Builders of small dosing, valve and positioning machines need to push and pull a lead screw in fine steps without a position sensor. The screw must run right through the motor, so that its stroke doesn't add to the motor's length. They need a compact stepping motor with a hollow middle and its own cable.

The machine supplies the screw: 3/8-16 Acme, right-handed, kept from turning and free of side load. It also supplies a two-phase chopper drive and an aluminium mounting plate of 200 x 200 x 6 mm. The motor works indoors, in dry air with little dust.

The maker is a small-motor works with machining, presswork, winding and assembly. Its suppliers cover castings, forgings, extrusions, sintered parts, mouldings, rubber, magnets, circuit boards, finishing and catalogue parts.

| Need | Target or limit |
|---|---|
| Yearly volume | 10,000 |
| Factory cost | 30 euros at most |
| Step | 1.8 degrees |
| Thrust on the screw | 150 N either way |
| Rotor speed | 600 rpm |
| Torque | 0.25 N m running, 0.38 N m holding |
| Supply | 24 V, 3 A rms a phase at most |
| Power off | the screw keeps its load |
| Rotor end movement as full thrust reverses | 0.05 mm at most, without the screw's thread clearance |
| Duty | full thrust and speed without pause on the plate; holding without pause on a mount that takes no heat |
| Air | -20 to 50 °C |
| Mounting | NEMA 23: four 5.2 mm holes on a 47.14 mm square, pilot 38.1 x 1.6 mm, flange 57 mm square at most |
| Body | within the flange's outline, except at the cable |
| Length behind the mounting face | 50 mm at most, without the screw |
| Mass | 450 g at most |
| Cable | 60 mm free at least, bears a 40 N pull; six-way plug, two rows, 4.14 mm pitch |

# The design

**What 150 N asks of the rotor**

The screw's pitch diameter is 8.73 mm and its lead 1.59 mm. With greased friction of 0.15, the torque is 150 N x 4.37 mm x 0.215 = 0.14 N m. The running target of 0.25 N m leaves a factor of 1.8. At 600 rpm the screw moves 16 mm/s, and one step moves it 0.008 mm.

Thrust acts both ways, so both bearings and both ends of the housing lie in the load path.

**Fine steps in a short body**

A claw-pole motor is cheaper, but at its common 7.5 degrees it misses the step. A hybrid with 50 rotor teeth and two phases gives 50 x 4 = 200 steps a turn, so I choose that.

A second rotor section would add 13.5 mm to a motor that comes out at 43.5 mm, and 57 mm breaks the length limit. One section must do: two toothed cups of 6 mm with a 1.5 mm neodymium ring between them. One thin magnet also serves the cost aim. The torque then has to come from a small air gap of 0.08 mm a side, between a 30 mm rotor and a 30.16 mm bore.

The nut could sit outside a bearing, but its 15.5 mm shank would take the motor to about 59 mm. It goes inside the hollow shaft instead, whose 10 mm bore clears the 9.53 mm screw by 0.24 mm a side.

**Keeping 0.08 mm open**

A machined tube could hold the stack and both bells, but each of its fits would add to the rotor's error. Instead, each bell has a 1.3 mm spigot that enters the stator bore directly, H6/h6.

At the limits, the radial errors are:
- spigot 0.016 mm
- bearing seat 0.010
- outer ring's fit 0.011
- bearing clearance 0.010
- ring run-out 0.008
- tooth run-out 0.005
- bore straightness 0.005

They add up to 0.065 mm, so the rotor stays clear by 0.015 mm. In heat the spigots close by about as much as the seats open and the rotor grows. The varnished stator is honed in one pass, and the bonded rotor is ground on its journals.

**Iron and magnet**

The stator has eight poles of five teeth. Thirty-five sheets of 0.5 mm M400-50A make a 17.5 mm stack. At 350,000 stator sheets a year a progressive die is the clear choice. Half-sheared pegs lock the sheets in the die, which saves a bonding step. A pierced sheet ends each stack.

Four M3 screws pass through pole roots. All eight roots have the same hole, so both phases have the same iron.

The shaft is brass C360, because steel would carry flux past the magnet from cup to cup. The rotor teeth stand a quarter pitch off the key. One sheet, turned over, therefore makes the second cup with its teeth half a pitch on.

**Winding for 24 V**

Each pole has 30 turns of 0.5 mm wire, with four coils in series a phase: 0.68 ohm and an estimated 2.2 mH, at 2.3 A rms. At 600 rpm the current alternates at 500 Hz, so the inductance takes 2π x 500 x 0.0022 x 2.3 = 16 V. Twice the turns at half the current would take 32 V, which the supply can't give.

Two moulded PA6-GF30 insulators line the slots. The coil ends wrap round sixteen pins, and a plain FR4 board joins them into two phases.

**Thrust without end play**

A wave washer is the usual way to take up end play. A light one would flatten under 150 N and let the rotor move. One stiff enough would load the bearings with more than 150 N all the time. I use a threaded adjuster, turned 5 degrees past the end of the play: 1 mm x 5/360 = 0.014 mm of squeeze. A bought pressed-sheet nut locks it, which costs less than a machined ring.

Forward thrust goes from the shaft's shoulder through the front 15 x 24 x 5 bearing into the front bell. Rearward thrust goes through the rear bearing, pressure ring, adjuster and rear bell into the screws. At 0.5 N m each screw pulls about 0.5/(0.2 x 0.003) = 830 N, or 3.3 kN for the four. Catalogues give these bearings a static rating of at least 0.8 kN. The preload comes on top of the 150 N and grows when the rotor is hotter than the housing, so the sum of both must be calculated before release.

The phosphor bronze nut has about ten full turns on the screw. Each bears on 21 mm², so the pressure is 0.7 MPa.

**Bells and shell**

Both bells are die-cast in A380. At this volume the dies pay, and milling from solid would strain the cost. The rear bell's side wall is 1.9 mm at the rim, thin for gravity casting. The walls have 1.5 degrees of draft outside and 3 inside. Machining is kept to the mating faces, bores, holes and threads.

A painted steel shell covers the edges of the sheets. The stack varies by 0.25 mm either way, so the shell is 0.5 mm shorter than nominal. The screws then always clamp the stack and never the shell.

**Cable**

One four-core cable leaves through a rubber grommet in the rear bell's side. A crimp ring on the jacket has an oblong flange wider than the notch. It takes pull and twist before they reach the solder posts. Cores and jacket are cross-linked polyolefin for 150 °C.

**Heat**

Holding takes 2 x 0.68 x 2.3² = 7.2 W cold and about 10 W hot. I estimate 1.7 K/W from winding to case and 5.9 K/W from case to free air. The winding then reaches 50 + 10 x 7.6 = 126 °C, against 155 °C for class F.

Full thrust at full speed makes an estimated 19 W, of which 9.5 W is in the copper. On the plate the case stands 1.9 K/W above the air, so the winding reaches 50 + 19 x 1.9 + 9.5 x 1.7 = 102 °C. The nut warms the rotor, so I estimate the magnet at about 115 °C, against its rating of 150 °C.

**Building it from the front bell up**

The wound stator goes on the front bell and the shell slides down over it. The rotor follows as a unit: its front bearing, 24 mm across, and the nut's 20 mm head pass through the stator bore. Then come pressure ring, the cable with crimp ring and grommet already on it, rear bell and screws, then the adjuster and its lock nut, and last the cable's heat-shrink sleeve and plug. The magnet is magnetised in the finished motor, so the rotor goes in without being pulled to the side.

A worn nut unscrews from the front with a pin spanner. The adjuster comes out first, so that a flat key can hold the shaft from behind, and the preload must then be set again.

**Check against the brief**

| Target | Verdict |
|---|---|
| 10,000 a year | not shown; the dies and moulds are chosen for it, but the hours for winding, honing and grinding have to be worked out |
| 30 euros | not costed; die-casting, locked stacks, the thin magnet and the pressed lock nut serve it, but parts and labour need a full costing before release |
| 1.8 degrees | met; 360/200 |
| 150 N either way | to be tested; needs 0.14 N m |
| 0.25 and 0.38 N m, 600 rpm | to be tested; estimated pull-out at 600 rpm is 0.27 N m |
| 24 V, 3 A | current met at 2.3 A; speed on 24 V to be tested |
| Load kept with power off | to be tested; the thread locks down to a friction of 0.06, and grease with vibration may come near that |
| End movement 0.05 mm | to be tested, cold and hot |
| Duty | to be tested; estimates are 102 °C running and 126 °C holding |
| -20 to 50 °C | hot end estimated above; cold start to be tested |
| NEMA 23 mounting | met; four 5.2 mm holes on 47.14 mm, pilot 38.1 x 1.6 mm, flange 56.6 mm |
| Body within the flange | met at 56.4 mm; besides the cable, only the grommet stands out, by 0.9 mm |
| 50 mm length | met; 43.5 mm to the adjuster's end |
| 450 g | estimated 400 g, to be weighed |
| Cable | length met at about 80 mm; plug met; 40 N pull to be tested |

I accept these weak spots:
- The air gap leaves little room for error, so the seats must be held closely.
- On a mount that takes no heat, full thrust at full speed is limited to about one minute in three, with the current halved at rest.
- The bore is open round the screw, and only the bearing shields keep dust out.

Two dangers I don't accept. Both cures belong on the machine and aren't in the model below. The machine's builder hasn't agreed to either, so safety is missed and the motor can't be released:
1. In hot air the case reaches about 110 °C while holding, and at full thrust and speed 50 + 19 x 1.9 = 86 °C with the plate close behind, so both burn at a touch. The machine must have a guard with air openings round motor and plate, and the holding and running tests must be run inside it, since it will warm the winding further. The openings still have to be sized: holding leaves the wire 155 - 126 = 29 K for that warming, and what the liners, the FR4 board and the bearing grease allow is still to be settled from their ratings.
2. With the power off, a slipping thread would let a load of up to 150 N run down. Where that could hurt someone, the machine must also have a spring-applied brake on the load's slide, which costs its builder room and money. Still to be worked out are the brake's force, above 150 N, and how far the load may drop before it grips.

design.py (build123d, millimetres) builds the pieces and their assembly, and ends with product, the parts list, where each made piece names the folder of its shop programs. Part 1 of 2:

FILE: design.py
"""Size 23 round hybrid stepper, 1.8 degrees, with a hollow rotor and a drive nut for a through-running lead screw."""

import math

from build123d import *


# NEMA 23 (ICS 16) mounting face
FLANGE_W = 56.6
FLANGE_T = 5
FLANGE_CORNER_R = 3.2
MOUNT_SQUARE = 47.14
MOUNT_HOLE_D = 5.2
MOUNT_RELIEF_D = 9.6  # clears the heads of the mounting screws
PILOT_D = 38.1
PILOT_H = 1.6

# Body
BODY_D = 56.4
FRONT_BELL_L = 9
REAR_BELL_L = 14
DRAFT_OUT = 1.5
DRAFT_IN = 3
DRAFT_BOSS = 5  # bosses and pins
DRAFT_SHORT = 7  # faces under 3 deep
EDGE_R = 0.5
ROOT_R = 0.8
STOCK = 0.4  # on the cast faces that are machined
LEAD_IN = 0.3
RIM_BORE_D = 52.6
FRONT_WALL = 3
REAR_WALL = 2.4
HUB_D = 31  # bearing boss of each bell
SPIGOT_H = 1.3  # enters the stator bore as an H6/h6 fit, over two whole sheets
SPIGOT_RELIEF = 0.25  # its shoulder stays off the pole teeth
LIP_BORE_D = 21.6  # bears on the outer ring only
POCKET_R_IN = 12.7
POCKET_R_OUT = 15.9
POCKET_DEPTH = 2.2
POCKET_ARC = 60
POCKETS = 3
LAND_H = 0.1  # the rear face stands proud inside the pockets' circle
WEB_D = 35.4  # thicker wall under the pockets
WEB_T = 4

# Tie screws, ISO 10642 M3, tightened to 0.5 N m
TIE_R = 24.2
TIE_D = 3
TIE_PITCH = 0.5
TIE_L = 40
TIE_HOLE_D = 3.4
TIE_SINK_D = 3.9
TIE_TIP_R = 0.9
TIE_HEAD_D = 6.72
TIE_SOCKET = (2, 1.1)  # across flats and deep
TIE_SEAT_D = 7  # countersink, so that the head lies under the flange face
TIE_PAD_D = 9  # front bosses, which bear on the stack beside each screw
TIE_PAD_T = 3.7  # from the flange face; the pads stay 1 off the end turns
TIE_GROOVE_D = 4.6  # cored way of the screw
WINDING_ROOM_D = 47  # between those bosses
TIE_BOSS_D = 5.6
TIE_BOSS_L = 6.5

# Laminations: half-sheared pegs lock each sheet into the next one in the die, which ends a stack at its height with a pierced sheet
SHEET_T = 0.5
INTERLOCK_D = 1.5
INTERLOCK_H = 0.25
INTERLOCK_PRESS = 0.02

# Stator: 8 poles of 5 teeth
STATOR_SHEETS = 35
STACK_SCATTER = 0.25  # of its height, either way: the die gauges the strip and adds or drops a sheet
STATOR_INTERLOCK_R = 19  # one in each pole
SHELL_BORE_D = 54.8
SHELL_PLAY = 0.15  # filled with retaining compound
SEAM = 2 * STACK_SCATTER  # the shell stops short of the rear bell, so that the screws clamp even the lowest stack
POLES = 8
POLE_TEETH = 5
POLE_W = 4.2
POLE_ROOT_R = 2.8  # flares the root, so that the two necks beside its hole are as wide as the pole
SHOE_W = 8.3
SHOE_BACK = 16.5  # from the axis
YOKE_FLAT = 22.5  # from the axis
STATOR_GAP_W = 1.1  # between two teeth
TOOTH_H = 0.6
SLOT_CORNER_R = 0.3

# Rotor: two cups of 50 teeth round an axial magnet
ROTOR_D = 30
AIR_GAP = 0.08
ROTOR_TEETH = 50
ROTOR_GAP_W = 1.1  # between two teeth
CUP_SHEETS = 12  # a cup is held to 0.15 of its height
CUP_INTERLOCK_R = 11.6
FRONT_GAP = 0.5  # from cup to spigot; 0.9 is left at the rear, where the scatter of all three stacks adds up
BOND_PLAY = 0.06  # of the cups' bore and key
CUP_BORE_D = 18  # the seat's end is the rear bearing's shoulder, 17 at least
KEY_W = 3
KEY_FLOOR = 8  # from the axis
KEY_CLEAR = 0.15  # under the key
MAGNET_D = 28
MAGNET_BORE_D = 18.1
MAGNET_T = 1.5

# Bearings 6802-2Z (ISO 15; class P6; clearance C3, since the brass grows more than the rings) and hollow shaft
BEARING_BORE = 15
BEARING_D = 24
BEARING_W = 5
INNER_RING_D = 17.9
SHIELD_BORE_D = 18.3
BALL_D = 2.4
BEARING_PRESS = 0.012  # held to h6, the journals come to k6
LIP_T = 2.6  # wall in front of the front bearing
BEARING_SPAN = 26.5
SHOULDER_D = 17.4
COLLAR_D = 19.5
COLLAR_L = 2
SHAFT_BORE_D = 10
NOSE_D = 11.4
NOSE_L = 2.2
HOLD_SLOT_W = 2.5  # two keyways in the bore: with the adjuster out, a flat key holds the shaft while the drive nut is turned
HOLD_SLOT_R = 5.75
SHAFT_SHORT = 0.3  # the shaft ends inside the front bearing, so that the drive nut clamps its ring

# Drive nut: 3/8-16 Acme (ASME B1.5, class 2G) inside, 1/2-28 UNEF outside; it is tightened to 3 N m, and its spanner holes and the shaft's keyways bear 10
ACME_LEAD = 25.4 / 16
ACME_ANGLE = 29
ACME_BORE_D = 8
ACME_ROOT_D = 9.9
ACME_ROOT_W = 0.55
ACME_SINK_D = 10.2  # 120 degree lead-in for the screw
NUT_THREAD_D = 12.7
NUT_PITCH = 25.4 / 28
NUT_SHANK_L = 15.5
NUT_RELIEF_D = 11.5
NUT_RELIEF_L = 2
NUT_HEAD_D = 20
NUT_HEAD_T = 2.2
NUT_PIN_D = 2.5  # holes for a pin spanner
NUT_PIN_R = 7.8
NUT_TAP_L = 17  # thread in the shaft
NUT_TAP_DRILL = 11.8
NUT_DRILL_L = 19.5

# Bearing adjuster, M15 x 1, with its pressure ring and pressed lock nut; it is turned 5 degrees past the end of the play,
# which preloads both bearings, and its short thread in the bell strips only at about 15 kN
ADJUSTER_D = 15
ADJUSTER_PITCH = 1
ADJUSTER_PROUD = 3
ADJUSTER_BORE_D = 10.2
ADJUSTER_RECESS_D = 12.1  # keeps clear of the shaft's nose
ADJUSTER_RECESS_L = 2.2
ADJUSTER_SLOT_W = 1.5
ADJUSTER_SLOT_H = 1.5
ADJUSTER_CHAMFER = 0.55
ADJUSTER_BREAK = 0.2
ADJUSTER_TURN = 5
RING_T = 2.6
RING_PLAY = 0.1
RING_RELIEF = 0.4  # in both faces, so that it works either way up
RING_TRAVEL = 0.8  # room over the ring for the scatter of stack and shaft
LOCK_NUT_AF = 18.5
LOCK_NUT_H = 2.1
LOCK_NUT_T = 0.4
LOCK_NUT_CONE_H = 0.6
LOCK_NUT_SLIT_W = 0.6

# Slot insulators and winding. A needle 1.5 wide lays the wire, in alternating sense on the poles of a phase, and fills 59 % of each coil's section;
# the wound stator is dipped in class F varnish, which fills the coils and the liners' play
TURNS = 30
COPPER_D = 0.5
WIRE_D = 0.55  # over the enamel
PHASE_AMPS = 2.3  # root mean square
PHASE_OHMS = 0.68  # at 20 C, with 2.2 mH
LINER_T = 1
LINER_PLAY = 0.05
LINER_DRAFT = 0.5
LINER_L = 8.4  # the two liners don't meet in the lowest stack
INNER_CHEEK_W = 11.6  # leaves the needle 1.9
OUTER_CHEEK_W = 7.6
FRONT_CHEEK_H = 4.5
REAR_CHEEK_H = 5  # carries the board 0.7 over the end turns
YOKE_WALL_H = 3.2  # the wire passes over it to the pins
SADDLE_R = 0.6
COIL_BUILD = 3.3
BOARD_KEY = (0.5, 3.5, 1.2)  # from, to and height of a tab on one cheek, so that the board fits one way only

# Terminal pins, two a coil, in bosses on the yoke and out of the needle's way
PIN_D = 1
PIN_L = 6.5
PIN_PRESS = 0.08
PIN_POINT = 0.25
PIN_X = 23.1  # along and across the pole
PIN_Y = 6.4
PIN_BOSS_D = 2.8
PIN_FLOOR = 0.8  # between pin and iron
WRAP_TURNS = 2

# Connection board, and its solder posts for the cable's cores
BOARD_T = 1
BOARD_D = 51
BOARD_BORE_D = 33.4
BOARD_CORNER_R = 0.5
BOARD_PLAY = 0.3  # round the key
BOARD_TIE_D = 4.6  # notches for the tie screws
BOARD_NOTCH = (9.8, 23)  # width, and floor from the axis, of the notch for the cable
PIN_HOLE_D = 1.3
POST_D = 1.6
POST_H = 3.4
POST_HEAD = (2.2, 0.4)
POST_SHANK = (1.1, 1.2)
LEAD_PADS = {"A+": (20.3, 57), "A-": (21.8, 67.5), "B+": (20.3, 123), "B-": (21.8, 112.5)}  # radius and angle

# Cable (4 x 22 AWG, cores and jacket of cross-linked polyolefin, 150 C), grommet and plug (two rows of three ways, 4.14 pitch)
CABLE_D = 4.6
CORE_D = 1.3
CORE_BEND_R = 4.2
CABLE_H = 7.4  # above the stator
NOTCH_W = 6.6
GROMMET_LIP = 1
GROMMET_GRIP = 0.4  # its hole is this much under the jacket, its neck this much over the notch, and its foot this much proud
CRIMP_T = 0.8  # ring on the jacket's end, which takes pull and twist of the cable
CRIMP_L = 1.6  # of its collar
CRIMP_FLANGE_W = 8.4  # wider than the notch, so that the bell stops it
CRIMP_FLANGE_L = 11.3  # stands on the stack and ends 0.3 under the bell's ceiling, so that it turns 3 degrees at most
CRIMP_CORNER_R = 0.5
CABLE_BEND_AT = (2.7, 53, 32)
CABLE_BEND_WAY = (0, 1, -0.17)
SLEEVE_L = 21.5
SLEEVE_T = 0.35
SLEEVE_NECK_D = 3.3
SLEEVE_ON_JACKET = 13
SLEEVE_AT = (-7.6, 67.9, 29)
SLEEVE_WAY = (-21.6, 3.8, -1.5)
PLUG_PITCH = 4.14
PLUG_W = 13.6
PLUG_H = 9.8
PLUG_BODY_L = 13
TOWER_W = 3.5
TOWER_L = 10
TOWER_KEY = 0.9  # cut corners, so that it mates one way only
LATCH = ((9, 0), (9, -1.6), (4, -2), (4, -3), (20, -2.6), (21, -1.6), (19, -0.8), (18.5, -1.6), (11, -1.6), (11, 0))  # side view
CAVITY_W = 3.2
CAVITY_L = 11
CONTACT_D = 2.2
CONTACT_L = 16
CONTACT_SET = 6  # from the wire face
BARREL_L = 3
PLUG_AT = (-39.6, 77.6, 26)
PLUG_YAW = 172
PLUG_ROLL = -58

# Ratings
RATED_TORQUE = 0.25  # N m, up to the full speed on 24 V, where the warm motor pulls out at 0.27 after its iron loss
HOLDING_TORQUE = 0.38  # N m, warm, with both phases on
RPM = 600
VOLTS = 24
THRUST = 150  # N on the greased lead screw, either way; it takes 0.14 N m, and locks itself down to a friction of 0.06

# Sizes and heights that follow from these
STACK_L = STATOR_SHEETS * SHEET_T
STATOR_D = SHELL_BORE_D - SHELL_PLAY
STATOR_BORE_D = ROTOR_D + 2 * AIR_GAP
SPIGOT_D = STATOR_BORE_D
SHELL_L = STACK_L - SEAM
TOOTH_ANGLE = 360 / ROTOR_TEETH
POLE_ANGLE = 360 / POLES
CUP_L = CUP_SHEETS * SHEET_T
JOURNAL_D = BEARING_BORE + BEARING_PRESS
SEAT_D = CUP_BORE_D - BOND_PLAY
Z_STACK = PILOT_H + FRONT_BELL_L
Z_REAR_BELL = Z_STACK + STACK_L
Z_REAR_FACE = Z_REAR_BELL + REAR_BELL_L
Z_MID = Z_STACK + STACK_L / 2
Z_ROTOR = Z_STACK + SPIGOT_H + FRONT_GAP
Z_MAGNET = Z_ROTOR + CUP_L
Z_ROTOR_TOP = Z_MAGNET + MAGNET_T + CUP_L
Z_TIE_HEAD = PILOT_H + (TIE_SEAT_D - TIE_HEAD_D) / 2
Z_REAR_BEARING = LIP_T + BEARING_SPAN
Z_RING = Z_REAR_BEARING + BEARING_W
Z_ADJUSTER = Z_RING + RING_T - RING_RELIEF
Z_BOARD = Z_REAR_BELL + REAR_CHEEK_H
Z_CABLE = Z_REAR_BELL + CABLE_H
Z_SHAFT = LIP_T + SHAFT_SHORT
SHAFT_L = Z_RING + NOSE_L - Z_SHAFT
FRONT_JOURNAL_L = BEARING_W - SHAFT_SHORT
COLLAR_TOP = Z_ROTOR - Z_SHAFT
SEAT_TOP = Z_REAR_BEARING - Z_SHAFT
REAR_BORE_TOP = Z_RING + RING_T + RING_TRAVEL - Z_REAR_BELL
ADJUSTER_L = Z_REAR_FACE + ADJUSTER_PROUD - Z_ADJUSTER
COIL_IN = SHOE_BACK + LINER_PLAY + LINER_T
COIL_OUT = YOKE_FLAT - LINER_PLAY - LINER_T
SADDLE_W = POLE_W + 2 * (LINER_PLAY + LINER_T)
CRIMP_D = CABLE_D + CRIMP_T
UP = (Align.CENTER, Align.CENTER, Align.MIN)
DOWN = (Align.CENTER, Align.CENTER, Align.MAX)


def lean(height, angle):
    return height * math.tan(math.radians(angle))


def polar(radius, angle):
    return radius * math.cos(math.radians(angle)), radius * math.sin(math.radians(angle))


NOTCH_WALL_R = RIM_BORE_D / 2 - lean(CABLE_H + NOTCH_W / 2 + STOCK, DRAFT_IN)
JACKET_END = math.sqrt((NOTCH_WALL_R - GROMMET_LIP) ** 2 - (CRIMP_FLANGE_W / 2) ** 2) - CRIMP_T
TIE_POINTS = [polar(TIE_R, 45 + 90 * k) for k in range(4)]
MOUNT_POINTS = [(x * MOUNT_SQUARE / 2, y * MOUNT_SQUARE / 2) for x, y in ((1, 1), (-1, 1), (-1, -1), (1, -1))]
COIL_ANGLES = [90 + POLE_ANGLE * k for k in range(POLES)]
PIN_POINTS = [polar(math.hypot(PIN_X, PIN_Y), angle + side * math.degrees(math.atan2(PIN_Y, PIN_X))) for angle in COIL_ANGLES for side in (-1, 1)]
POST_POINTS = {lead: polar(*place) for lead, place in LEAD_PADS.items()}
ROOT_HOLES = [polar(TIE_R, angle) for angle in COIL_ANGLES]  # four take the tie screws, and four make the other phase's poles alike
STATOR_INTERLOCKS = [polar(STATOR_INTERLOCK_R, angle) for angle in COIL_ANGLES]
CUP_INTERLOCKS = [polar(CUP_INTERLOCK_R, 45 + 90 * k) for k in range(4)]
STATOR_GAP_ANGLES = [POLE_ANGLE * pole + TOOTH_ANGLE * (k + 1 - POLE_TEETH / 2) for pole in range(POLES) for k in range(POLE_TEETH - 1)]
ROTOR_GAP_ANGLES = [TOOTH_ANGLE * (k + 0.25) for k in range(ROTOR_TEETH)]  # a quarter pitch off the key: a cup turned over stands half a pitch on


def rounded(points, plane=Plane.XY):
    """A polygon from (x, y) and (x, y, corner radius)."""
    with BuildSketch(plane) as sketch:
        Polygon(*[p[:2] for p in points], align=None)
        for x, y, radius in (p for p in points if len(p) == 3):
            fillet(sketch.vertices().sort_by_distance((x, y, 0))[0], radius)
    return sketch.sketch


def section(points):
    """Half section through the axis, from (radius, height) and (radius, height, corner radius)."""
    return rounded(points, Plane.XZ)


def end_turn_room(floor, pad_top, rim):
    """The hollow of the front bell, with a boss left standing round each tie screw."""
    wall, clear, groove = RIM_BORE_D / 2, WINDING_ROOM_D / 2, TIE_GROOVE_D / 2
    with BuildPart() as room:
        with BuildSketch(Plane.XY.offset(rim)) as outline:
            Circle(wall)
            with Locations(TIE_POINTS):
                Circle(TIE_PAD_D / 2, mode=Mode.SUBTRACT)
            fillet(outline.vertices(), 2 * ROOT_R)
        extrude(amount=floor - rim, taper=DRAFT_IN)
        fillet(room.faces().sort_by(Axis.Z)[0].edges(), ROOT_R)
        revolve(section([(0, rim), (0, pad_top), (clear - lean(rim - pad_top, DRAFT_IN), pad_top, EDGE_R), (clear, rim)]), Axis.Z)
        with BuildPart(mode=Mode.PRIVATE) as way:
            revolve(section([(0, rim), (0, pad_top), (groove - lean(rim - pad_top, DRAFT_BOSS), pad_top, EDGE_R), (groove, rim)]), Axis.Z)
        with Locations(TIE_POINTS):
            add(way.part)
    return room.part


def front_bell_casting():
    """As cast, parted at the flange face; the pilot's face is z = 0."""
    parting, flange_top, floor = PILOT_H - STOCK, PILOT_H + FLANGE_T, PILOT_H + FRONT_WALL
    rim, tip, pad_top = Z_STACK + STOCK, Z_STACK + SPIGOT_H + STOCK, PILOT_H + TIE_PAD_T
    foot = BODY_D / 2 + lean(rim - flange_top, DRAFT_OUT)
    hub = HUB_D / 2
    bore, lip, ledge = BEARING_D / 2 - STOCK, LIP_BORE_D / 2 - 2 * STOCK, LIP_T + STOCK
    with BuildPart() as casting:
        revolve(section([(0, parting), (foot + 2 * ROOT_R, parting), (foot + 2 * ROOT_R, flange_top), (foot, flange_top, ROOT_R), (BODY_D / 2, rim), (0, rim)]), Axis.Z)  # collar
        with BuildSketch(Plane.XY.offset(parting)):
            RectangleRounded(FLANGE_W, FLANGE_W, FLANGE_CORNER_R)
        outline = extrude(amount=tip, taper=DRAFT_OUT, mode=Mode.INTERSECT)
        with Locations([(x, y, flange_top) for x, y in MOUNT_POINTS]):
            Cone(MOUNT_RELIEF_D / 2, MOUNT_RELIEF_D / 2 + lean(ROOT_R, DRAFT_SHORT), ROOT_R, align=UP, mode=Mode.SUBTRACT)
        with BuildPart() as flange:
            add(outline)
            split(bisect_by=Plane.XY.offset(flange_top), keep=Keep.BOTTOM)
            fillet(flange.faces().sort_by(Axis.Z)[-1].edges(), EDGE_R)
        add(end_turn_room(floor, pad_top, rim), mode=Mode.SUBTRACT)
        revolve(section([(0, -STOCK), (PILOT_D / 2 + STOCK, -STOCK), (PILOT_D / 2 + STOCK + lean(PILOT_H, DRAFT_SHORT), parting), (hub + 2, parting), (hub + 2, floor),
                         (hub + lean(tip - floor, DRAFT_IN), floor, ROOT_R), (hub, tip), (0, tip)]), Axis.Z)  # pilot and bearing boss
        revolve(section([(0, -STOCK), (lip + lean(PILOT_H, DRAFT_SHORT), -STOCK), (lip, parting), (lip + lean(ledge - parting, DRAFT_SHORT), ledge),
                         (bore - lean(tip - ledge, DRAFT_IN), ledge, ROOT_R / 2), (bore, tip), (0, tip)]), Axis.Z, mode=Mode.SUBTRACT)  # cored bore
    return casting.part


def make_front_bell():
    tip, spigot, pilot, bore, lip = Z_STACK + SPIGOT_H, SPIGOT_D / 2, PILOT_D / 2, BEARING_D / 2, LIP_BORE_D / 2
    with BuildPart() as bell:
        add(front_bell_casting())
        revolve(section([(0, -1), (FLANGE_W, -1), (FLANGE_W, PILOT_H), (pilot, PILOT_H), (pilot, LEAD_IN), (pilot - LEAD_IN, 0), (0, 0)]), Axis.Z, mode=Mode.SUBTRACT)  # mounting face and pilot
        revolve(section([(0, tip), (spigot - LEAD_IN, tip), (spigot, tip - LEAD_IN), (spigot, Z_STACK - SPIGOT_RELIEF), (WEB_D / 2, Z_STACK - SPIGOT_RELIEF),
                         (WEB_D / 2, Z_STACK), (BODY_D, Z_STACK), (BODY_D, tip + 1), (0, tip + 1)]), Axis.Z, mode=Mode.SUBTRACT)  # stator seat and spigot
        revolve(section([(0, 0), (lip, 0), (lip, LIP_T), (bore, LIP_T), (bore, tip - LEAD_IN), (bore + LEAD_IN, tip), (0, tip)]), Axis.Z, mode=Mode.SUBTRACT)  # bearing seat
        with Locations(MOUNT_POINTS):
            Hole(MOUNT_HOLE_D / 2)
        with Locations([Pos(x, y, PILOT_H) * Rot(180, 0, 0) for x, y in TIE_POINTS]):
            CounterSinkHole(TIE_HOLE_D / 2, TIE_SEAT_D / 2, counter_sink_angle=90)
    return bell.part


def notch_sketch(width, bottom, draft=DRAFT_IN):
    """The cable's notch seen along the cable: round over its axis and open to the rim."""
    with BuildSketch(Plane.XZ) as sketch:
        x, z = polar(width / 2, draft)
        flare = x + lean(CABLE_H + z - bottom, draft)
        with BuildLine():
            Polyline((-x, CABLE_H + z), (-flare, bottom), (flare, bottom), (x, CABLE_H + z))
            ThreePointArc((x, CABLE_H + z), (0, CABLE_H + width / 2), (-x, CABLE_H + z))
        make_face()
    return sketch.sketch


def rear_bell_casting():
    """As cast, parted at the rim; the face that seats on the stator is z = 0."""
    top, ceiling, web, tip = REAR_BELL_L, REAR_BELL_L - REAR_WALL, REAR_BELL_L - WEB_T, -SPIGOT_H - STOCK
    outer, inner, hub = BODY_D / 2, RIM_BORE_D / 2, HUB_D / 2
    bore, ledge, core = BEARING_D / 2 - STOCK, REAR_BORE_TOP - STOCK, (ADJUSTER_D - ADJUSTER_PITCH) / 2 - STOCK
    floor, slope = top - POCKET_DEPTH, lean(POCKET_DEPTH, DRAFT_SHORT)
    with BuildPart() as casting:
        revolve(section([
            (inner, -STOCK), (outer + lean(STOCK, DRAFT_OUT), -STOCK), (outer - lean(top, DRAFT_OUT), top, EDGE_R),
            (POCKET_R_OUT, top), (POCKET_R_OUT - LAND_H, top + LAND_H), (core - lean(top - ledge, DRAFT_BOSS), top + LAND_H), (core, ledge),
            (bore - lean(ledge - tip, DRAFT_IN), ledge, ROOT_R / 2), (bore, tip), (hub, tip), (hub + lean(web - tip, DRAFT_IN), web, ROOT_R),
            (WEB_D / 2, web, EDGE_R), (WEB_D / 2 + 1, ceiling, ROOT_R), (inner - lean(ceiling + STOCK, DRAFT_IN), ceiling, ROOT_R)]), Axis.Z)
        boss_h = ceiling + 1 - (top - TIE_BOSS_L)
        with BuildSketch(Plane.XY.offset(top - TIE_BOSS_L)):  # screw bosses, run into the wall
            with PolarLocations(0, 4, start_angle=45):
                with Locations((TIE_R, 0)):
                    Circle(TIE_BOSS_D / 2)
                    Rectangle(inner - TIE_R, TIE_BOSS_D, align=(Align.MIN, Align.CENTER))
        extrude(amount=boss_h, taper=-DRAFT_BOSS)
        fillet([e for e in casting.edges(Select.NEW) if e.center().Z > top - TIE_BOSS_L + 0.1], EDGE_R)
        with BuildPart(mode=Mode.PRIVATE) as pocket:
            revolve(section([(POCKET_R_IN - slope, top + POCKET_DEPTH), (POCKET_R_IN + slope, floor, EDGE_R), (POCKET_R_OUT - slope, floor, EDGE_R),
                             (POCKET_R_OUT + slope, top + POCKET_DEPTH)]), Axis.Z, POCKET_ARC)
            for angle, side in ((0, 1), (POCKET_ARC, -1)):  # draft on the two ends
                split(bisect_by=Plane(Rot(0, 0, angle) * Pos(0, 0, top) * Rot(side * (DRAFT_SHORT - 90), 0, 0)), keep=Keep.TOP)
        with PolarLocations(0, POCKETS):
            add(pocket.part, mode=Mode.SUBTRACT)
        extrude(Pos(0, YOKE_FLAT) * notch_sketch(NOTCH_W, -STOCK), amount=outer, dir=(0, 1, 0), mode=Mode.SUBTRACT)
    return casting.part


def make_rear_bell():
    spigot, bore, thread = SPIGOT_D / 2, BEARING_D / 2, ADJUSTER_D / 2
    with BuildPart() as bell:
        add(rear_bell_casting())
        revolve(section([(0, -SPIGOT_H), (spigot - LEAD_IN, -SPIGOT_H), (spigot, LEAD_IN - SPIGOT_H), (spigot, SPIGOT_RELIEF), (WEB_D / 2, SPIGOT_RELIEF),
                         (WEB_D / 2, 0), (BODY_D, 0), (BODY_D, -SPIGOT_H - 1), (0, -SPIGOT_H - 1)]),
                Axis.Z, mode=Mode.SUBTRACT)  # stator seat and spigot
        revolve(section([(0, -SPIGOT_H), (bore + LEAD_IN, -SPIGOT_H), (bore, LEAD_IN - SPIGOT_H), (bore, REAR_BORE_TOP), (thread, REAR_BORE_TOP), (thread, REAR_BELL_L + 1), (0, REAR_BELL_L + 1)]),
                Axis.Z, mode=Mode.SUBTRACT)  # bearing seat and the adjuster's thread
        with Locations([(x, y, REAR_BELL_L) for x, y in TIE_POINTS]):
            CounterSinkHole(TIE_D / 2, TIE_SINK_D / 2, depth=TIE_BOSS_L, counter_sink_angle=90)
    return bell.part


def make_stator_shell():
    bore, outer = SHELL_BORE_D / 2, BODY_D / 2
    with BuildPart() as shell:
        revolve(section([(bore + LEAD_IN, 0), (outer, 0), (outer, SHELL_L), (bore, SHELL_L), (bore, LEAD_IN)]), Axis.Z)
    return shell.part


def slot_wall(mouth, inset=0):
    """Corners round the slot between the pole on +x and the next one, inset from the iron; mouth gives those before the shoe's back."""
    back, flank, floor = SHOE_BACK + inset, POLE_W / 2 + inset, YOKE_FLAT - inset
    half = [*mouth, (back, flank, SLOT_CORNER_R), (floor, flank, POLE_ROOT_R - inset)]
    c, s = polar(1, POLE_ANGLE)
    return [*half, (floor, lean(floor, POLE_ANGLE / 2), SLOT_CORNER_R), *[(x * c + y * s, x * s - y * c, *r) for x, y, *r in reversed(half)]]


def winding_slot():
    return slot_wall([(STATOR_BORE_D / 2 - 2, SHOE_W / 2), (SHOE_BACK, SHOE_W / 2, SLOT_CORNER_R)])


def stator_outline():
    slot = rounded(winding_slot())
    with BuildSketch() as outline:
        Circle(STATOR_D / 2)
        Circle(STATOR_BORE_D / 2, mode=Mode.SUBTRACT)
        with PolarLocations(0, POLES):
            add(slot, mode=Mode.SUBTRACT)
        with Locations([Location(polar(STATOR_BORE_D / 2, a), a) for a in STATOR_GAP_ANGLES]):
            SlotOverall(2 * TOOTH_H, STATOR_GAP_W, mode=Mode.SUBTRACT)
        with Locations(ROOT_HOLES):
            Circle(TIE_HOLE_D / 2, mode=Mode.SUBTRACT)
    return outline.sketch


def rotor_outline():
    with BuildSketch() as outline:
        Circle(ROTOR_D / 2)
        with Locations([Location(polar(ROTOR_D / 2, a), a) for a in ROTOR_GAP_ANGLES]):
            SlotOverall(2 * TOOTH_H, ROTOR_GAP_W, mode=Mode.SUBTRACT)
        Circle(CUP_BORE_D / 2, mode=Mode.SUBTRACT)
        with Locations((KEY_FLOOR + KEY_CLEAR, 0)):
            Rectangle(KEY_W, KEY_W - BOND_PLAY, align=(Align.MIN, Align.CENTER))
    return outline.sketch


def lamination(outline, interlocks, end=False):
    """A sheet with pegs above and pits below, or the pierced one that ends a stack."""
    with BuildPart() as sheet:
        extrude(outline, amount=SHEET_T)
        with Locations(interlocks):
            Cylinder((INTERLOCK_D - INTERLOCK_PRESS) / 2, SHEET_T if end else INTERLOCK_H, align=UP, mode=Mode.SUBTRACT)
        if not end:
            with Locations([(x, y, SHEET_T) for x, y in interlocks]):
                Cylinder(INTERLOCK_D / 2, INTERLOCK_H, align=UP)
    return sheet.part


def make_stator_lamination():
    return lamination(stator_outline(), STATOR_INTERLOCKS)


def make_stator_end_lamination():
    return lamination(stator_outline(), STATOR_INTERLOCKS, end=True)


def make_rotor_lamination():
    return lamination(rotor_outline(), CUP_INTERLOCKS)


def make_rotor_end_lamination():
    return lamination(rotor_outline(), CUP_INTERLOCKS, end=True)


def liner_outline(depth):
    """The liner of one slot at this depth in the stack, thinned by its draft."""
    draft = lean(depth, LINER_DRAFT)
    outside, inside = (slot_wall([(SHOE_BACK + inset, INNER_CHEEK_W / 2 - draft)], inset) for inset in (LINER_PLAY + draft, LINER_PLAY + LINER_T - draft))
    return rounded([*outside, *reversed(inside)], Plane.XY.offset(-depth))


def slot_insulator(cheek_h):
    """The stack's end face is z = 0; the slot liners hang below it."""
    with BuildPart() as liner:
        loft([liner_outline(0), liner_outline(LINER_L)], ruled=True)
    with BuildPart() as insulator:
        with BuildSketch() as wall:  # along the yoke
            RegularPolygon(COIL_OUT + LINER_T, POLES, major_radius=False, rotation=POLE_ANGLE / 2)
            RegularPolygon(COIL_OUT, POLES, major_radius=False, rotation=POLE_ANGLE / 2, mode=Mode.SUBTRACT)
            fillet(wall.vertices(), SLOT_CORNER_R)
        extrude(amount=YOKE_WALL_H, taper=LINER_DRAFT)
        with BuildSketch():  # cheeks on both sides of each end turn
            with PolarLocations(COIL_IN - LINER_T / 2, POLES):
                Rectangle(LINER_T, INNER_CHEEK_W)
            with PolarLocations(COIL_OUT + LINER_T / 2, POLES):
                Rectangle(LINER_T, OUTER_CHEEK_W)
        extrude(amount=cheek_h, taper=LINER_DRAFT)
        with PolarLocations(0, POLES):
            add(liner.part)
        with BuildSketch(*[Plane.YZ.rotated((0, 0, angle)).offset(COIL_IN - LINER_T / 2) for angle in COIL_ANGLES]) as saddle:  # over each pole
            Rectangle(SADDLE_W, LINER_T, align=(Align.CENTER, Align.MIN))
            fillet(saddle.vertices().group_by(Axis.Y)[-1], SADDLE_R)
        extrude(amount=COIL_OUT - COIL_IN + LINER_T)
    return insulator.part


def make_front_insulator():
    return slot_insulator(FRONT_CHEEK_H)


def make_rear_insulator():
    """With higher cheeks, on which the board lies, the board's key and the bosses of the terminal pins."""
    start, end, height = BOARD_KEY
    with BuildPart() as insulator:
        add(slot_insulator(REAR_CHEEK_H))
        with BuildSketch(Plane.XY.offset(REAR_CHEEK_H)):
            with Locations((-COIL_OUT - LINER_T / 2, (start + end) / 2)):
                Rectangle(LINER_T - 2 * lean(REAR_CHEEK_H, LINER_DRAFT), end - start)
        extrude(amount=height, taper=LINER_DRAFT)
        with Locations(PIN_POINTS):
            Cone(PIN_BOSS_D / 2 + lean(YOKE_WALL_H, 1), PIN_BOSS_D / 2, YOKE_WALL_H, align=UP)
        with Locations([(x, y, YOKE_WALL_H) for x, y in PIN_POINTS]):
            Hole((PIN_D - PIN_PRESS) / 2, depth=YOKE_WALL_H - PIN_FLOOR)
    return insulator.part


def make_terminal_pin():
    with BuildPart() as pin:
        Cylinder(PIN_D / 2, PIN_L, align=UP)
        chamfer(pin.edges().filter_by(GeomType.CIRCLE), PIN_POINT)
    return pin.part


def make_coil():
    """Round the pole on +x, with each wire end wrapped round its pin; the middle of the stack is z = 0."""
    length, boss_top = STACK_L + 2 * LINER_T, STACK_L / 2 + YOKE_WALL_H
    with BuildPart() as coil:
        with BuildSketch(Plane.YZ.offset(COIL_IN)):
            RectangleRounded(SADDLE_W + 2 * COIL_BUILD, length + 2 * COIL_BUILD, SADDLE_R + COIL_BUILD)
            RectangleRounded(SADDLE_W, length, SADDLE_R, mode=Mode.SUBTRACT)
        extrude(amount=COIL_OUT - COIL_IN)
        fillet(coil.faces().sort_by(Axis.X)[-1].inner_wires()[0].edges(), POLE_ROOT_R - LINER_PLAY - LINER_T)  # on the pole's flared root
        inner, outer = coil.faces().filter_by(Axis.X).sort_by(Axis.X)
        fillet([*inner.edges(), *outer.outer_wire().edges()], SADDLE_R)
        for side in (-1, 1):
            start, pin = Vector((COIL_IN + COIL_OUT) / 2, side * SADDLE_W / 2, boss_top + WIRE_D), Vector(PIN_X, side * PIN_Y, boss_top + WIRE_D)
            with Locations(Plane(start, z_dir=pin - start)):
                Cylinder(COPPER_D / 2, (pin - start).length, align=UP)
        with Locations((PIN_X, -PIN_Y, boss_top), (PIN_X, PIN_Y, boss_top)):
            Cylinder(PIN_D / 2 + WIRE_D, WRAP_TURNS * WIRE_D, align=UP)
            Cylinder(PIN_D / 2, WRAP_TURNS * WIRE_D, align=UP, mode=Mode.SUBTRACT)
    return coil.part


def board_outline():
    (start, end, _), (width, floor) = BOARD_KEY, BOARD_NOTCH
    with BuildSketch() as outline:
        Circle(BOARD_D / 2)
        with Locations(TIE_POINTS):
            Circle(BOARD_TIE_D / 2, mode=Mode.SUBTRACT)
        with Locations((0, floor)):
            Rectangle(width, width, align=(Align.CENTER, Align.MIN), mode=Mode.SUBTRACT)
        with Locations((BOARD_PLAY - COIL_OUT, (start + end) / 2)):
            Rectangle(width, end - start + 2 * BOARD_PLAY, align=(Align.MAX, Align.CENTER), mode=Mode.SUBTRACT)
        fillet(outline.vertices(), BOARD_CORNER_R)
        Circle(BOARD_BORE_D / 2, mode=Mode.SUBTRACT)
    return outline.sketch


def make_connection_board():
    with BuildPart() as board:
        extrude(board_outline(), amount=BOARD_T)
        with Locations(*PIN_POINTS, *POST_POINTS.values()):
            Hole(PIN_HOLE_D / 2)
    return board.part


def make_solder_post():
    """Its shoulder stands on the board at z = 0."""
    with BuildPart() as post:
        Cylinder(POST_D / 2, POST_H, align=UP)
        Cylinder(POST_SHANK[0] / 2, POST_SHANK[1], align=DOWN)
        with Locations((0, 0, POST_H)):
            Cylinder(POST_HEAD[0] / 2, POST_HEAD[1], align=DOWN)
    return post.part


def make_ring_magnet():
    with BuildPart() as magnet:
        Cylinder(MAGNET_D / 2, MAGNET_T, align=UP)
        Hole(MAGNET_BORE_D / 2)
        chamfer(magnet.edges().filter_by(GeomType.CIRCLE), 0.15)
    return magnet.part


def shaft_outline():
    """Outside of the shaft from its front end, as (radius, height)."""
    journal, seat, shoulder, collar, nose = JOURNAL_D / 2, SEAT_D / 2, SHOULDER_D / 2, COLLAR_D / 2, NOSE_D / 2
    return [(journal - LEAD_IN, 0), (journal, LEAD_IN), (journal, FRONT_JOURNAL_L), (shoulder, FRONT_JOURNAL_L), (shoulder, COLLAR_TOP - COLLAR_L),
            (collar, COLLAR_TOP - COLLAR_L), (collar, COLLAR_TOP), (seat, COLLAR_TOP), (seat, SEAT_TOP - LEAD_IN), (seat - LEAD_IN, SEAT_TOP), (journal, SEAT_TOP),
            (journal, SEAT_TOP + BEARING_W - LEAD_IN), (journal - LEAD_IN, SEAT_TOP + BEARING_W), (nose, SEAT_TOP + BEARING_W), (nose, SHAFT_L)]


def make_rotor_shaft():
    bore, drill, thread = SHAFT_BORE_D / 2, NUT_TAP_DRILL / 2, NUT_THREAD_D / 2
    with BuildPart() as shaft:
        revolve(section([*shaft_outline(), (bore, SHAFT_L), (bore, NUT_DRILL_L + lean(drill - bore, 20)), (drill, NUT_DRILL_L), (drill, NUT_TAP_L), (thread, NUT_TAP_L),
                         (thread, LEAD_IN), (thread + LEAD_IN, 0)]), Axis.Z)
        with BuildSketch(Plane.YZ.offset(KEY_FLOOR)):  # keyway for both cups
            SlotArc(Edge.make_line((0, COLLAR_TOP), (0, SHAFT_L)), KEY_W)
        extrude(amount=KEY_W, mode=Mode.SUBTRACT)
        with Locations((0, 0, NUT_DRILL_L)):  # keyways for the holding key
            Box(2 * HOLD_SLOT_R, HOLD_SLOT_W, SHAFT_L, align=UP, mode=Mode.SUBTRACT)
    return shaft.part


def make_drive_nut():
    """The face that clamps the bearing's inner ring is z = 0."""
    bore, root, head, thread, relief = ACME_BORE_D / 2, ACME_ROOT_D / 2, NUT_HEAD_D / 2, NUT_THREAD_D / 2, NUT_RELIEF_D / 2
    start, flare = -NUT_HEAD_T - ACME_LEAD, lean(root - bore + 0.5, ACME_ANGLE / 2)
    mouth, sink = ACME_SINK_D / 2, lean((ACME_SINK_D - ACME_BORE_D) / 2, 30)
    with BuildPart(mode=Mode.PRIVATE) as turn:
        sweep(section([(bore - 0.5, -ACME_ROOT_W / 2 - flare), (root, -ACME_ROOT_W / 2), (root, ACME_ROOT_W / 2), (bore - 0.5, ACME_ROOT_W / 2 + flare)]),
              Edge.make_helix(ACME_LEAD, ACME_LEAD, root), is_frenet=True)
    with BuildPart() as nut:
        revolve(section([(bore, sink - NUT_HEAD_T), (mouth, -NUT_HEAD_T), (head - LEAD_IN, -NUT_HEAD_T), (head, LEAD_IN - NUT_HEAD_T), (head, -LEAD_IN), (SHOULDER_D / 2, -LEAD_IN), (SHOULDER_D / 2, 0),
                         (relief, 0), (relief, NUT_RELIEF_L), (thread, NUT_RELIEF_L), (thread, NUT_SHANK_L - (thread - relief)), (relief, NUT_SHANK_L),
                         (mouth, NUT_SHANK_L), (bore, NUT_SHANK_L - sink)]), Axis.Z)
        for k in range(math.ceil((NUT_SHANK_L - start) / ACME_LEAD) + 1):
            with Locations((0, 0, start + k * ACME_LEAD)):
                add(turn.part, mode=Mode.SUBTRACT)
        with PolarLocations(NUT_PIN_R, 2):
            Hole(NUT_PIN_D / 2)
    return nut.part


def make_bearing_inner_ring():
    with BuildPart() as ring:
        Cylinder(INNER_RING_D / 2, BEARING_W, align=UP)
        Hole(BEARING_BORE / 2)
        chamfer(ring.edges().filter_by(GeomType.CIRCLE).group_by(SortBy.RADIUS)[0], LEAD_IN)
        with Locations((0, 0, BEARING_W / 2)):
            Torus((BEARING_BORE + BEARING_D) / 4, BALL_D / 2 + 0.02, mode=Mode.SUBTRACT)  # raceway
    return ring.part


def make_bearing_outer_ring():  # with its shields and the track of its balls
    with BuildPart() as ring:
        Cylinder(BEARING_D / 2, BEARING_W, align=UP)
        chamfer(ring.edges().filter_by(GeomType.CIRCLE), LEAD_IN)
        Hole(SHIELD_BORE_D / 2)
        with Locations((0, 0, BEARING_W / 2)):
            Torus((BEARING_BORE + BEARING_D) / 4, BALL_D / 2)
    return ring.part


def make_pressure_ring():
    outer, rim, bore = (BEARING_D - RING_PLAY) / 2, LIP_BORE_D / 2, ADJUSTER_RECESS_D / 2
    half = [(bore, RING_RELIEF), (rim, RING_RELIEF), (rim, 0), (outer - LEAD_IN, 0), (outer, LEAD_IN)]
    with BuildPart() as ring:
        revolve(section([*half, *[(r, RING_T - z) for r, z in reversed(half)]]), Axis.Z)
    return ring.part


def make_bearing_adjuster():
    outer, bore, recess = ADJUSTER_D / 2, ADJUSTER_BORE_D / 2, ADJUSTER_RECESS_D / 2
    with BuildPart() as adjuster:
        revolve(section([(recess, 0), (outer - ADJUSTER_CHAMFER, 0), (outer, ADJUSTER_CHAMFER), (outer, ADJUSTER_L - ADJUSTER_CHAMFER), (outer - ADJUSTER_CHAMFER, ADJUSTER_L),
                         (bore + ADJUSTER_BREAK, ADJUSTER_L), (bore, ADJUSTER_L - ADJUSTER_BREAK), (bore, ADJUSTER_RECESS_L), (recess, ADJUSTER_RECESS_L)]), Axis.Z)
        with Locations((0, 0, ADJUSTER_L)):
            Box(ADJUSTER_SLOT_W, 2 * ADJUSTER_D, ADJUSTER_SLOT_H, align=DOWN, mode=Mode.SUBTRACT)
    return adjuster.part


def make_lock_nut():
    """Pressed from spring strip: a hexagon cup whose coned, slit floor is the thread."""
    thread, foot, corner = ADJUSTER_D / 2, LOCK_NUT_AF / 2 - 1.5 * LOCK_NUT_T, 1.5 * LOCK_NUT_T
    crest = LOCK_NUT_CONE_H + LOCK_NUT_T
    with BuildPart() as nut:
        with BuildSketch() as outline:
            RegularPolygon(LOCK_NUT_AF / 2, 6, major_radius=False, rotation=30)
            fillet(outline.vertices(), corner)
        extrude(amount=LOCK_NUT_H)
        fillet(nut.faces().sort_by(Axis.Z)[0].edges(), LOCK_NUT_T)
        with BuildSketch(Plane.XY.offset(LOCK_NUT_T)):
            add(outline.sketch)
            offset(amount=-LOCK_NUT_T)
        extrude(amount=LOCK_NUT_H, mode=Mode.SUBTRACT)
        revolve(section([(thread, 0), (foot, 0), (foot, LOCK_NUT_T), (thread + LOCK_NUT_T, crest), (thread, crest)]), Axis.Z)
        Hole(thread)
        with PolarLocations(thread, 6, start_angle=30):
            Box(2 * (foot - thread) - LOCK_NUT_T, LOCK_NUT_SLIT_W, LOCK_NUT_H, align=UP, mode=Mode.SUBTRACT)
    return nut.part


def make_grommet():
    """Fills the rear bell's notch, with a lip on each side of the wall; drawn as moulded, before it is squeezed, in the bell's frame."""
    inner, outer, foot, top = NOTCH_WALL_R, BODY_D / 2, -GROMMET_GRIP, CABLE_H + (NOTCH_W + GROMMET_GRIP) / 2
    with BuildPart() as grommet:
        extrude(notch_sketch(NOTCH_W + GROMMET_GRIP + 2 * GROMMET_LIP, foot), amount=BODY_D, dir=(0, 1, 0))
        revolve(section([(inner - GROMMET_LIP, foot), (outer + GROMMET_LIP, foot), (outer + GROMMET_LIP, top + GROMMET_LIP), (outer, top + GROMMET_LIP), (outer, top), (inner - GROMMET_LIP, top)]),
                Axis.Z, mode=Mode.INTERSECT)
        with BuildPart(mode=Mode.SUBTRACT):
            revolve(section([(inner, foot), (outer, foot), (outer, REAR_BELL_L), (inner, REAR_BELL_L)]), Axis.Z)
            extrude(notch_sketch(NOTCH_W + GROMMET_GRIP, foot), amount=BODY_D, dir=(0, 1, 0), mode=Mode.SUBTRACT)
        with Locations(Plane.XZ * Pos(0, CABLE_H)):
            Hole((CABLE_D - GROMMET_GRIP) / 2, depth=BODY_D)
            Hole(CRIMP_D / 2, depth=JACKET_END + CRIMP_T + CRIMP_L)  # for the crimp ring's collar
    return grommet.part


def crimp_flange():
    """Corners of the crimp ring's flange about the cable, with their radius; +y points to the stack."""
    return [(side * CRIMP_FLANGE_W / 2, y, CRIMP_CORNER_R) for side, y in ((1, CABLE_H), (-1, CABLE_H), (-1, CABLE_H - CRIMP_FLANGE_L), (1, CABLE_H - CRIMP_FLANGE_L))]


def make_crimp_ring():
    with BuildPart() as ring:
        extrude(rounded(crimp_flange()), amount=CRIMP_T)
        Cylinder(CRIMP_D / 2, CRIMP_T + CRIMP_L, align=UP)
        Hole(CABLE_D / 2)
    return ring.part


def make_heat_shrink():
    """As shrunk, from the jacket at z = 0 down onto the four cores."""
    jacket, neck = CABLE_D / 2, SLEEVE_NECK_D / 2
    inside = [(jacket, 0), (jacket, SLEEVE_ON_JACKET, 2), (neck, SLEEVE_ON_JACKET + 3, 2), (neck, SLEEVE_L - 4, 2), (neck + 0.5, SLEEVE_L - 2, 2), (neck + 0.5, SLEEVE_L)]
    with BuildPart() as sleeve:
        revolve(section([*inside, *[(r + SLEEVE_T, *rest) for r, *rest in reversed(inside)]]), Axis.Z)
    return sleeve.part


def make_plug_housing():
    """The wire face is x = 0, and the towers point along +x."""
    with BuildPart() as plug:
        Box(PLUG_BODY_L, PLUG_W, PLUG_H, align=(Align.MIN, Align.CENTER, Align.CENTER))
        fillet(plug.edges().filter_by(Axis.X), EDGE_R)
        with BuildSketch(Plane.YZ.offset(PLUG_BODY_L)) as towers:
            with GridLocations(PLUG_PITCH, PLUG_PITCH, 3, 2):
                Rectangle(TOWER_W, TOWER_W)
            chamfer(towers.vertices().group_by(Axis.X)[1], TOWER_KEY)
        extrude(amount=TOWER_L)
        chamfer(plug.faces().group_by(Axis.X)[-1].edges(), 0.2)
        with BuildSketch(Plane.YZ):
            with GridLocations(PLUG_PITCH, PLUG_PITCH, 3, 2):
                Rectangle(CAVITY_W, CAVITY_W)
        extrude(amount=CAVITY_L, mode=Mode.SUBTRACT)
        with Locations(Plane.YZ):
            with GridLocations(PLUG_PITCH, PLUG_PITCH, 3, 2):
                Hole(CONTACT_D / 2)
        with BuildSketch(Plane.XZ):  # latch
            with Locations((0, -PLUG_H / 2)):
                Polygon(*LATCH, align=None)
        extrude(amount=TOWER_W / 2, both=True)
    return plug.part


def make_socket_contact():
    """Along z from the crimp barrel; the lance sits behind the housing's shoulder."""
    outer, length, stop = CONTACT_D / 2, CONTACT_L, CAVITY_L - CONTACT_SET
    with BuildPart() as contact:
        revolve(section([(CORE_D / 2, 0), (outer - 0.2, 0), (outer - 0.2, stop - 1), (outer + 0.3, stop - 1), (outer + 0.3, stop), (outer, stop), (outer, length),
                         (outer - 0.3, length), (outer - 0.3, stop + 2), (0, stop + 2), (0, BARREL_L), (CORE_D / 2, BARREL_L)]), Axis.Z)
    return contact.part


def make_tie_screw():
    shank, head = TIE_D / 2, TIE_HEAD_D / 2
    with BuildPart() as screw:
        revolve(section([(0, -TIE_L), (shank, -TIE_L, TIE_TIP_R), (shank, shank - head), (head, 0), (0, 0)]), Axis.Z)
        with BuildSketch():
            RegularPolygon(TIE_SOCKET[0] / 2, 6, major_radius=False)
        extrude(amount=-TIE_SOCKET[1], mode=Mode.SUBTRACT)
    return screw.part

if __name__ == "__main__":
    stator_sheet, rotor_sheet, coil, screw, contact = make_stator_lamination(), make_rotor_lamination(), make_coil(), make_tie_screw(), make_socket_contact()
    inner_ring, outer_ring, rotor_end, pin, post = make_bearing_inner_ring(), make_bearing_outer_ring(), make_rotor_end_lamination(), make_terminal_pin(), make_solder_post()
    OVER = Rot(180, 0, 0)
    CUPS = (Pos(0, 0, Z_ROTOR), Pos(0, 0, Z_ROTOR_TOP) * OVER)  # the pierced sheet of each lies on the magnet
    SLEEVE = Location(Plane(SLEEVE_AT, x_dir=Vector(0, 0, 1).cross(Vector(SLEEVE_WAY)), z_dir=SLEEVE_WAY))
    PLUG = Pos(PLUG_AT) * Rot(0, 0, PLUG_YAW) * Rot(PLUG_ROLL, 0, 0)
    # Lead: colour, place in the cable, and way of the plug (column, row)
    LEADS = {"A+": ("#30343c plastic", (-1, 1), (-1, 1)), "A-": ("#101010 plastic", (1, 1), (-1, -1)),
             "B+": ("#1f7a4a plastic", (-1, -1), (1, -1)), "B-": ("#e6e0cc plastic", (1, -1), (0, 1))}
    WAYS = {lead: PLUG * Pos(CONTACT_SET, column * PLUG_PITCH, row * PLUG_PITCH / 2) * Rot(0, 90, 0) for lead, (_, _, (column, row)) in LEADS.items()}

    assembly = Compound(children=[
        make_front_bell(),  # Front bell-1
        Pos(0, 0, Z_REAR_BELL) * make_rear_bell(),  # Rear bell-1
        Pos(0, 0, Z_STACK) * make_stator_shell(),  # Stator shell-1
        *[Pos(0, 0, Z_STACK + k * SHEET_T) * stator_sheet for k in range(STATOR_SHEETS - 1)],  # Stator lamination
        Pos(0, 0, Z_REAR_BELL - SHEET_T) * make_stator_end_lamination(),  # Stator end lamination-1
        Pos(0, 0, Z_STACK) * OVER * make_front_insulator(),  # Front insulator-1
        Pos(0, 0, Z_REAR_BELL) * make_rear_insulator(),  # Rear insulator-1
        *[Pos(x, y, Z_REAR_BELL + PIN_FLOOR) * pin for x, y in PIN_POINTS],  # Terminal pin
        *[Pos(0, 0, Z_MID) * Rot(0, 0, angle) * coil for angle in COIL_ANGLES],  # Stator coil
        Pos(0, 0, Z_BOARD) * make_connection_board(),  # Connection board-1
        *[Pos(x, y, Z_BOARD + BOARD_T) * post for x, y in POST_POINTS.values()],  # Solder post
        Pos(0, 0, Z_SHAFT) * make_rotor_shaft(),  # Rotor shaft-1
        *[cup * Pos(0, 0, k * SHEET_T) * rotor_sheet for cup in CUPS for k in range(CUP_SHEETS - 1)],  # Rotor lamination
        *[cup * Pos(0, 0, CUP_L - SHEET_T) * rotor_end for cup in CUPS],  # Rotor end lamination
        Pos(0, 0, Z_MAGNET) * make_ring_magnet(),  # Rotor magnet-1
        Pos(0, 0, LIP_T) * make_drive_nut(),  # Drive nut-1
        *[Pos(0, 0, z) * inner_ring for z in (LIP_T, Z_REAR_BEARING)],  # Bearing inner ring
        *[Pos(0, 0, z) * outer_ring for z in (LIP_T, Z_REAR_BEARING)],  # Bearing outer ring
        Pos(0, 0, Z_RING) * make_pressure_ring(),  # Pressure ring-1
        Pos(0, 0, Z_ADJUSTER) * Rot(0, 0, ADJUSTER_TURN) * make_bearing_adjuster(),  # Bearing adjuster-1
        Pos(0, 0, Z_REAR_FACE + LAND_H) * Rot(0, 0, ADJUSTER_TURN) * make_lock_nut(),  # Lock nut-1
        *[Pos(x, y, Z_TIE_HEAD) * OVER * screw for x, y in TIE_POINTS],  # Tie screw
        Pos(0, 0, Z_REAR_BELL) * make_grommet(),  # Grommet-1
        Pos(0, JACKET_END, Z_CABLE) * Rot(-90, 0, 0) * make_crimp_ring(),  # Crimp ring-1
        SLEEVE * make_heat_shrink(),  # Heat-shrink sleeve-1
        PLUG * make_plug_housing(),  # Plug housing-1
        *[way * contact for way in WAYS.values()],  # Plug contact
    ])

    def copies(name, last, first=1):
        return [f"{name}-{k}" for k in range(first, last + 1)]

    def along(place, x, y, z, way=(0, 0, 1)):
        """A point of a cable, given in the frame of the piece that it runs through."""
        at = (place * Pos(x, y, z)).position
        return ["housing", list(at), list((place * Pos(x, y, z) * Pos(way)).position - at)]

    def stacked(name, sheets, way):
        """A stack as the die delivers it."""
        return {"group": name, "steps": [{"put": sheets[:1]}, *[{"put": [sheet], "from": [0, 0, way], "travel": 2} for sheet in sheets[1:]]]}

    stator_sheets = [*copies("Stator lamination", STATOR_SHEETS - 1), "Stator end lamination-1"]
    front_cup = [*copies("Rotor lamination", CUP_SHEETS - 1), "Rotor end lamination-1"]
    rear_cup = [*copies("Rotor lamination", 2 * (CUP_SHEETS - 1), CUP_SHEETS), "Rotor end lamination-2"]
    coils, pins, posts = copies("Stator coil", POLES), copies("Terminal pin", len(PIN_POINTS)), copies("Solder post", len(LEADS))
    PLUG_NAME = "6-way plug, two rows, 4.14 mm pitch, with crimp socket contacts, 600 V 9 A"
    BUNDLE = 0.52 * CORE_D

    def inner_core(lead):
        """From the jacket's end in one level bend over the board, and straight on to its post; the cable's lay has turned the cores a quarter."""
        colour, (across, up), _ = LEADS[lead]
        side, z = up, Z_CABLE - across * BUNDLE
        centre, post = Vector(side * (BUNDLE + CORE_BEND_R), JACKET_END, z), Vector(*POST_POINTS[lead], z)
        back = centre - post
        turn = math.atan2(back.Y, side * back.X) - math.acos(CORE_BEND_R / back.length)
        bend = [(centre - Vector(side * math.cos(a), math.sin(a)) * CORE_BEND_R, Vector(side * math.sin(a), -math.cos(a))) for a in (0, turn / 2, turn)]
        way = bend[-1][1]
        return {"d": CORE_D, "finish": colour, "through": [["housing", list(point), list(way)] for point, way in (*bend, (post - way * POST_D / 2, way))]}

    def outer_core(lead):
        """From the jacket's end through the sleeve, and into the barrel of its contact."""
        colour, (across, up), _ = LEADS[lead]
        x, y = -across * BUNDLE, up * BUNDLE
        return {"d": CORE_D, "finish": colour, "through": [along(SLEEVE, x, y, SLEEVE_ON_JACKET), along(SLEEVE, x, y, SLEEVE_L - 4), along(SLEEVE, 1.5 * x, 1.5 * y, SLEEVE_L),
                                                           along(WAYS[lead], 0, 0, 1 - CONTACT_SET), along(WAYS[lead], 0, 0, BARREL_L)]}

    product = {
        "name": "Size 23 hybrid stepper motor with hollow rotor and drive nut",
        "yearly": 10000,
        "pieces": {
            "Front bell": {"folder": "front_bell", "material": "aluminium A380", "finish": "#7f8380 blasted cast aluminium"},
            "Rear bell": {"folder": "rear_bell", "material": "aluminium A380", "finish": "#7f8380 blasted cast aluminium",
                          "threads": [{"male": False, "d": ADJUSTER_D, "pitch": ADJUSTER_PITCH, "from": [0, 0, REAR_BELL_L + LAND_H], "to": [0, 0, REAR_BORE_TOP]}]},
            "Stator shell": {"folder": "stator_shell", "material": "mild steel S235", "finish": "#2c3c4c paint"},
            "Stator lamination": {"folder": "stator_lamination", "material": "electrical steel M400-50A", "finish": "grey steel"},
            "Stator end lamination": {"folder": "stator_end_lamination", "material": "electrical steel M400-50A", "finish": "grey steel"},
            "Front insulator": {"folder": "front_insulator", "material": "PA6-GF30 V0", "finish": "#e4dcc0 plastic"},
            "Rear insulator": {"folder": "rear_insulator", "material": "PA6-GF30 V0", "finish": "#e4dcc0 plastic"},
            "Terminal pin": {"bought": f"coil former terminal pin {PIN_D} x {PIN_L}, tinned, barbed, 5 A", "material": "phosphor bronze", "finish": "tin", "grams": 0.045},
            "Stator coil": {"bought": f"enamelled copper winding wire {COPPER_D} mm, class F, wound on the pole: {TURNS} turns, 0.16 ohm, {PHASE_AMPS} A", "material": "copper", "finish": "copper", "grams": 3.2},
            "Connection board": {"folder": "connection_board", "material": "FR4", "finish": "green plastic"},
            "Solder post": {"bought": f"turret solder terminal {POST_D} x {POST_H} for a {BOARD_T} mm board, tinned, 5 A", "material": "brass", "finish": "tin", "grams": 0.07},
            "Rotor shaft": {"folder": "rotor_shaft", "material": "brass C360", "finish": "brass",
                            "threads": [{"male": False, "d": NUT_THREAD_D, "pitch": NUT_PITCH, "from": [0, 0, 0], "to": [0, 0, NUT_TAP_L]}]},
            "Rotor lamination": {"folder": "rotor_lamination", "material": "electrical steel M400-50A", "finish": "ground steel"},
            "Rotor end lamination": {"folder": "rotor_end_lamination", "material": "electrical steel M400-50A", "finish": "ground steel"},
            "Rotor magnet": {"bought": "ring magnet 28 x 18.1 x 1.5, magnetised along, neodymium N35SH, 150 C", "material": "neodymium magnet", "finish": "nickel", "grams": 4},
            "Drive nut": {"folder": "drive_nut", "material": "phosphor bronze", "finish": "bronze",
                          "threads": [{"male": True, "d": NUT_THREAD_D, "pitch": NUT_PITCH, "from": [0, 0, NUT_RELIEF_L], "to": [0, 0, NUT_SHANK_L]}]},
            "Bearing inner ring": {"bought": "BEARING 6802"},  # ordered as 6802-2Z/P63
            "Bearing outer ring": {"bought": "BEARING 6802"},
            "Pressure ring": {"folder": "pressure_ring", "material": "free-cutting steel 11SMnPb30", "finish": "blackened steel"},
            "Bearing adjuster": {"folder": "bearing_adjuster", "material": "stainless steel 303", "finish": "bright steel",
                                 "threads": [{"male": True, "d": ADJUSTER_D, "pitch": ADJUSTER_PITCH, "from": [0, 0, 0], "to": [0, 0, ADJUSTER_L]}]},
            "Lock nut": {"bought": "pressed sheet lock nut (PAL nut) M15 x 1, 18.5 across flats", "material": "spring steel", "finish": "#6f7a74 zinc steel", "grams": 0.8,
                         "threads": [{"male": False, "d": ADJUSTER_D, "pitch": ADJUSTER_PITCH, "from": [0, 0, 0], "to": [0, 0, LOCK_NUT_CONE_H + LOCK_NUT_T]}]},
            "Tie screw": {"bought": f"ISO10642 M{TIE_D}x{TIE_L}", "finish": "zinc steel"},
            "Grommet": {"folder": "grommet", "material": "rubber EPDM", "finish": "black rubber"},
            "Crimp ring": {"folder": "crimp_ring", "material": "brass C260", "finish": "brass"},
            "Heat-shrink sleeve": {"bought": "heat-shrink tube 6.4 mm, 2:1, 22 long", "material": "polyolefin", "finish": "black rubber", "grams": 0.15},
            "Plug housing": {"bought": PLUG_NAME, "material": "pa66", "finish": "#d9d0a8 plastic", "grams": 1.8},
            "Plug contact": {"bought": PLUG_NAME, "material": "brass", "finish": "tin", "grams": 0.2},
        },
        "bodies": {"housing": ["Front bell-1"], "rotor": ["Rotor shaft-1", *front_cup, *rear_cup, "Rotor magnet-1", "Drive nut-1", *copies("Bearing inner ring", 2)]},
        "joins": [
            *[[a, b, "press"] for stack in (stator_sheets, front_cup, rear_cup) for a, b in zip(stack, stack[1:])],  # interlocks
            *[[sheet, "Stator shell-1", "glue"] for sheet in stator_sheets[:-1]],  # retaining compound for 175 C, as on the rotor
            *[[c, insulator, "tie"] for c in coils for insulator in ("Front insulator-1", "Rear insulator-1")],
            *[[p, "Rear insulator-1", "press"] for p in pins],
            *[[coils[k // 2], p, "solder"] for k, p in enumerate(pins)],
            *[[p, "Connection board-1", "solder"] for p in (*pins, *posts)],
            *[[sheet, "Rotor shaft-1", "glue"] for sheet in (*front_cup, *rear_cup)],  # a comb in the teeth holds the cups half a pitch apart while it cures
            *[["Rotor magnet-1", cup[-1], "glue"] for cup in (front_cup, rear_cup)],
            *[[ring, "Rotor shaft-1", "press"] for ring in copies("Bearing inner ring", 2)],
            ["Drive nut-1", "Rotor shaft-1", "glue"],  # low-strength thread lock on the last three turns, since the torque reverses
            *[[tie, "Rear bell-1", "glue"] for tie in copies("Tie screw", 4)],  # thread lock, against the steps' shaking
        ],
        "joints": [{"name": "rotor", "type": "hinge", "on": "housing", "moves": "rotor", "at": [0, 0, Z_MID], "axis": [0, 0, 1]}],
        "drives": [{"joint": "rotor", "by": [stator_sheets[STATOR_SHEETS // 2], "Rotor magnet-1"], "rated": RATED_TORQUE, "peak": HOLDING_TORQUE, "speed": 6 * RPM, "brake": False}],
        # The load is the thrust of a lead screw, which belongs to the host machine and is kept from turning there
        "tools": [{"on": "Drive nut-1", "at": [0, 0, LIP_T], "payload_kg": round(THRUST / 9.81)}],
        "carries": [{"on": ["Drive nut-1"], "newtons": THRUST}],
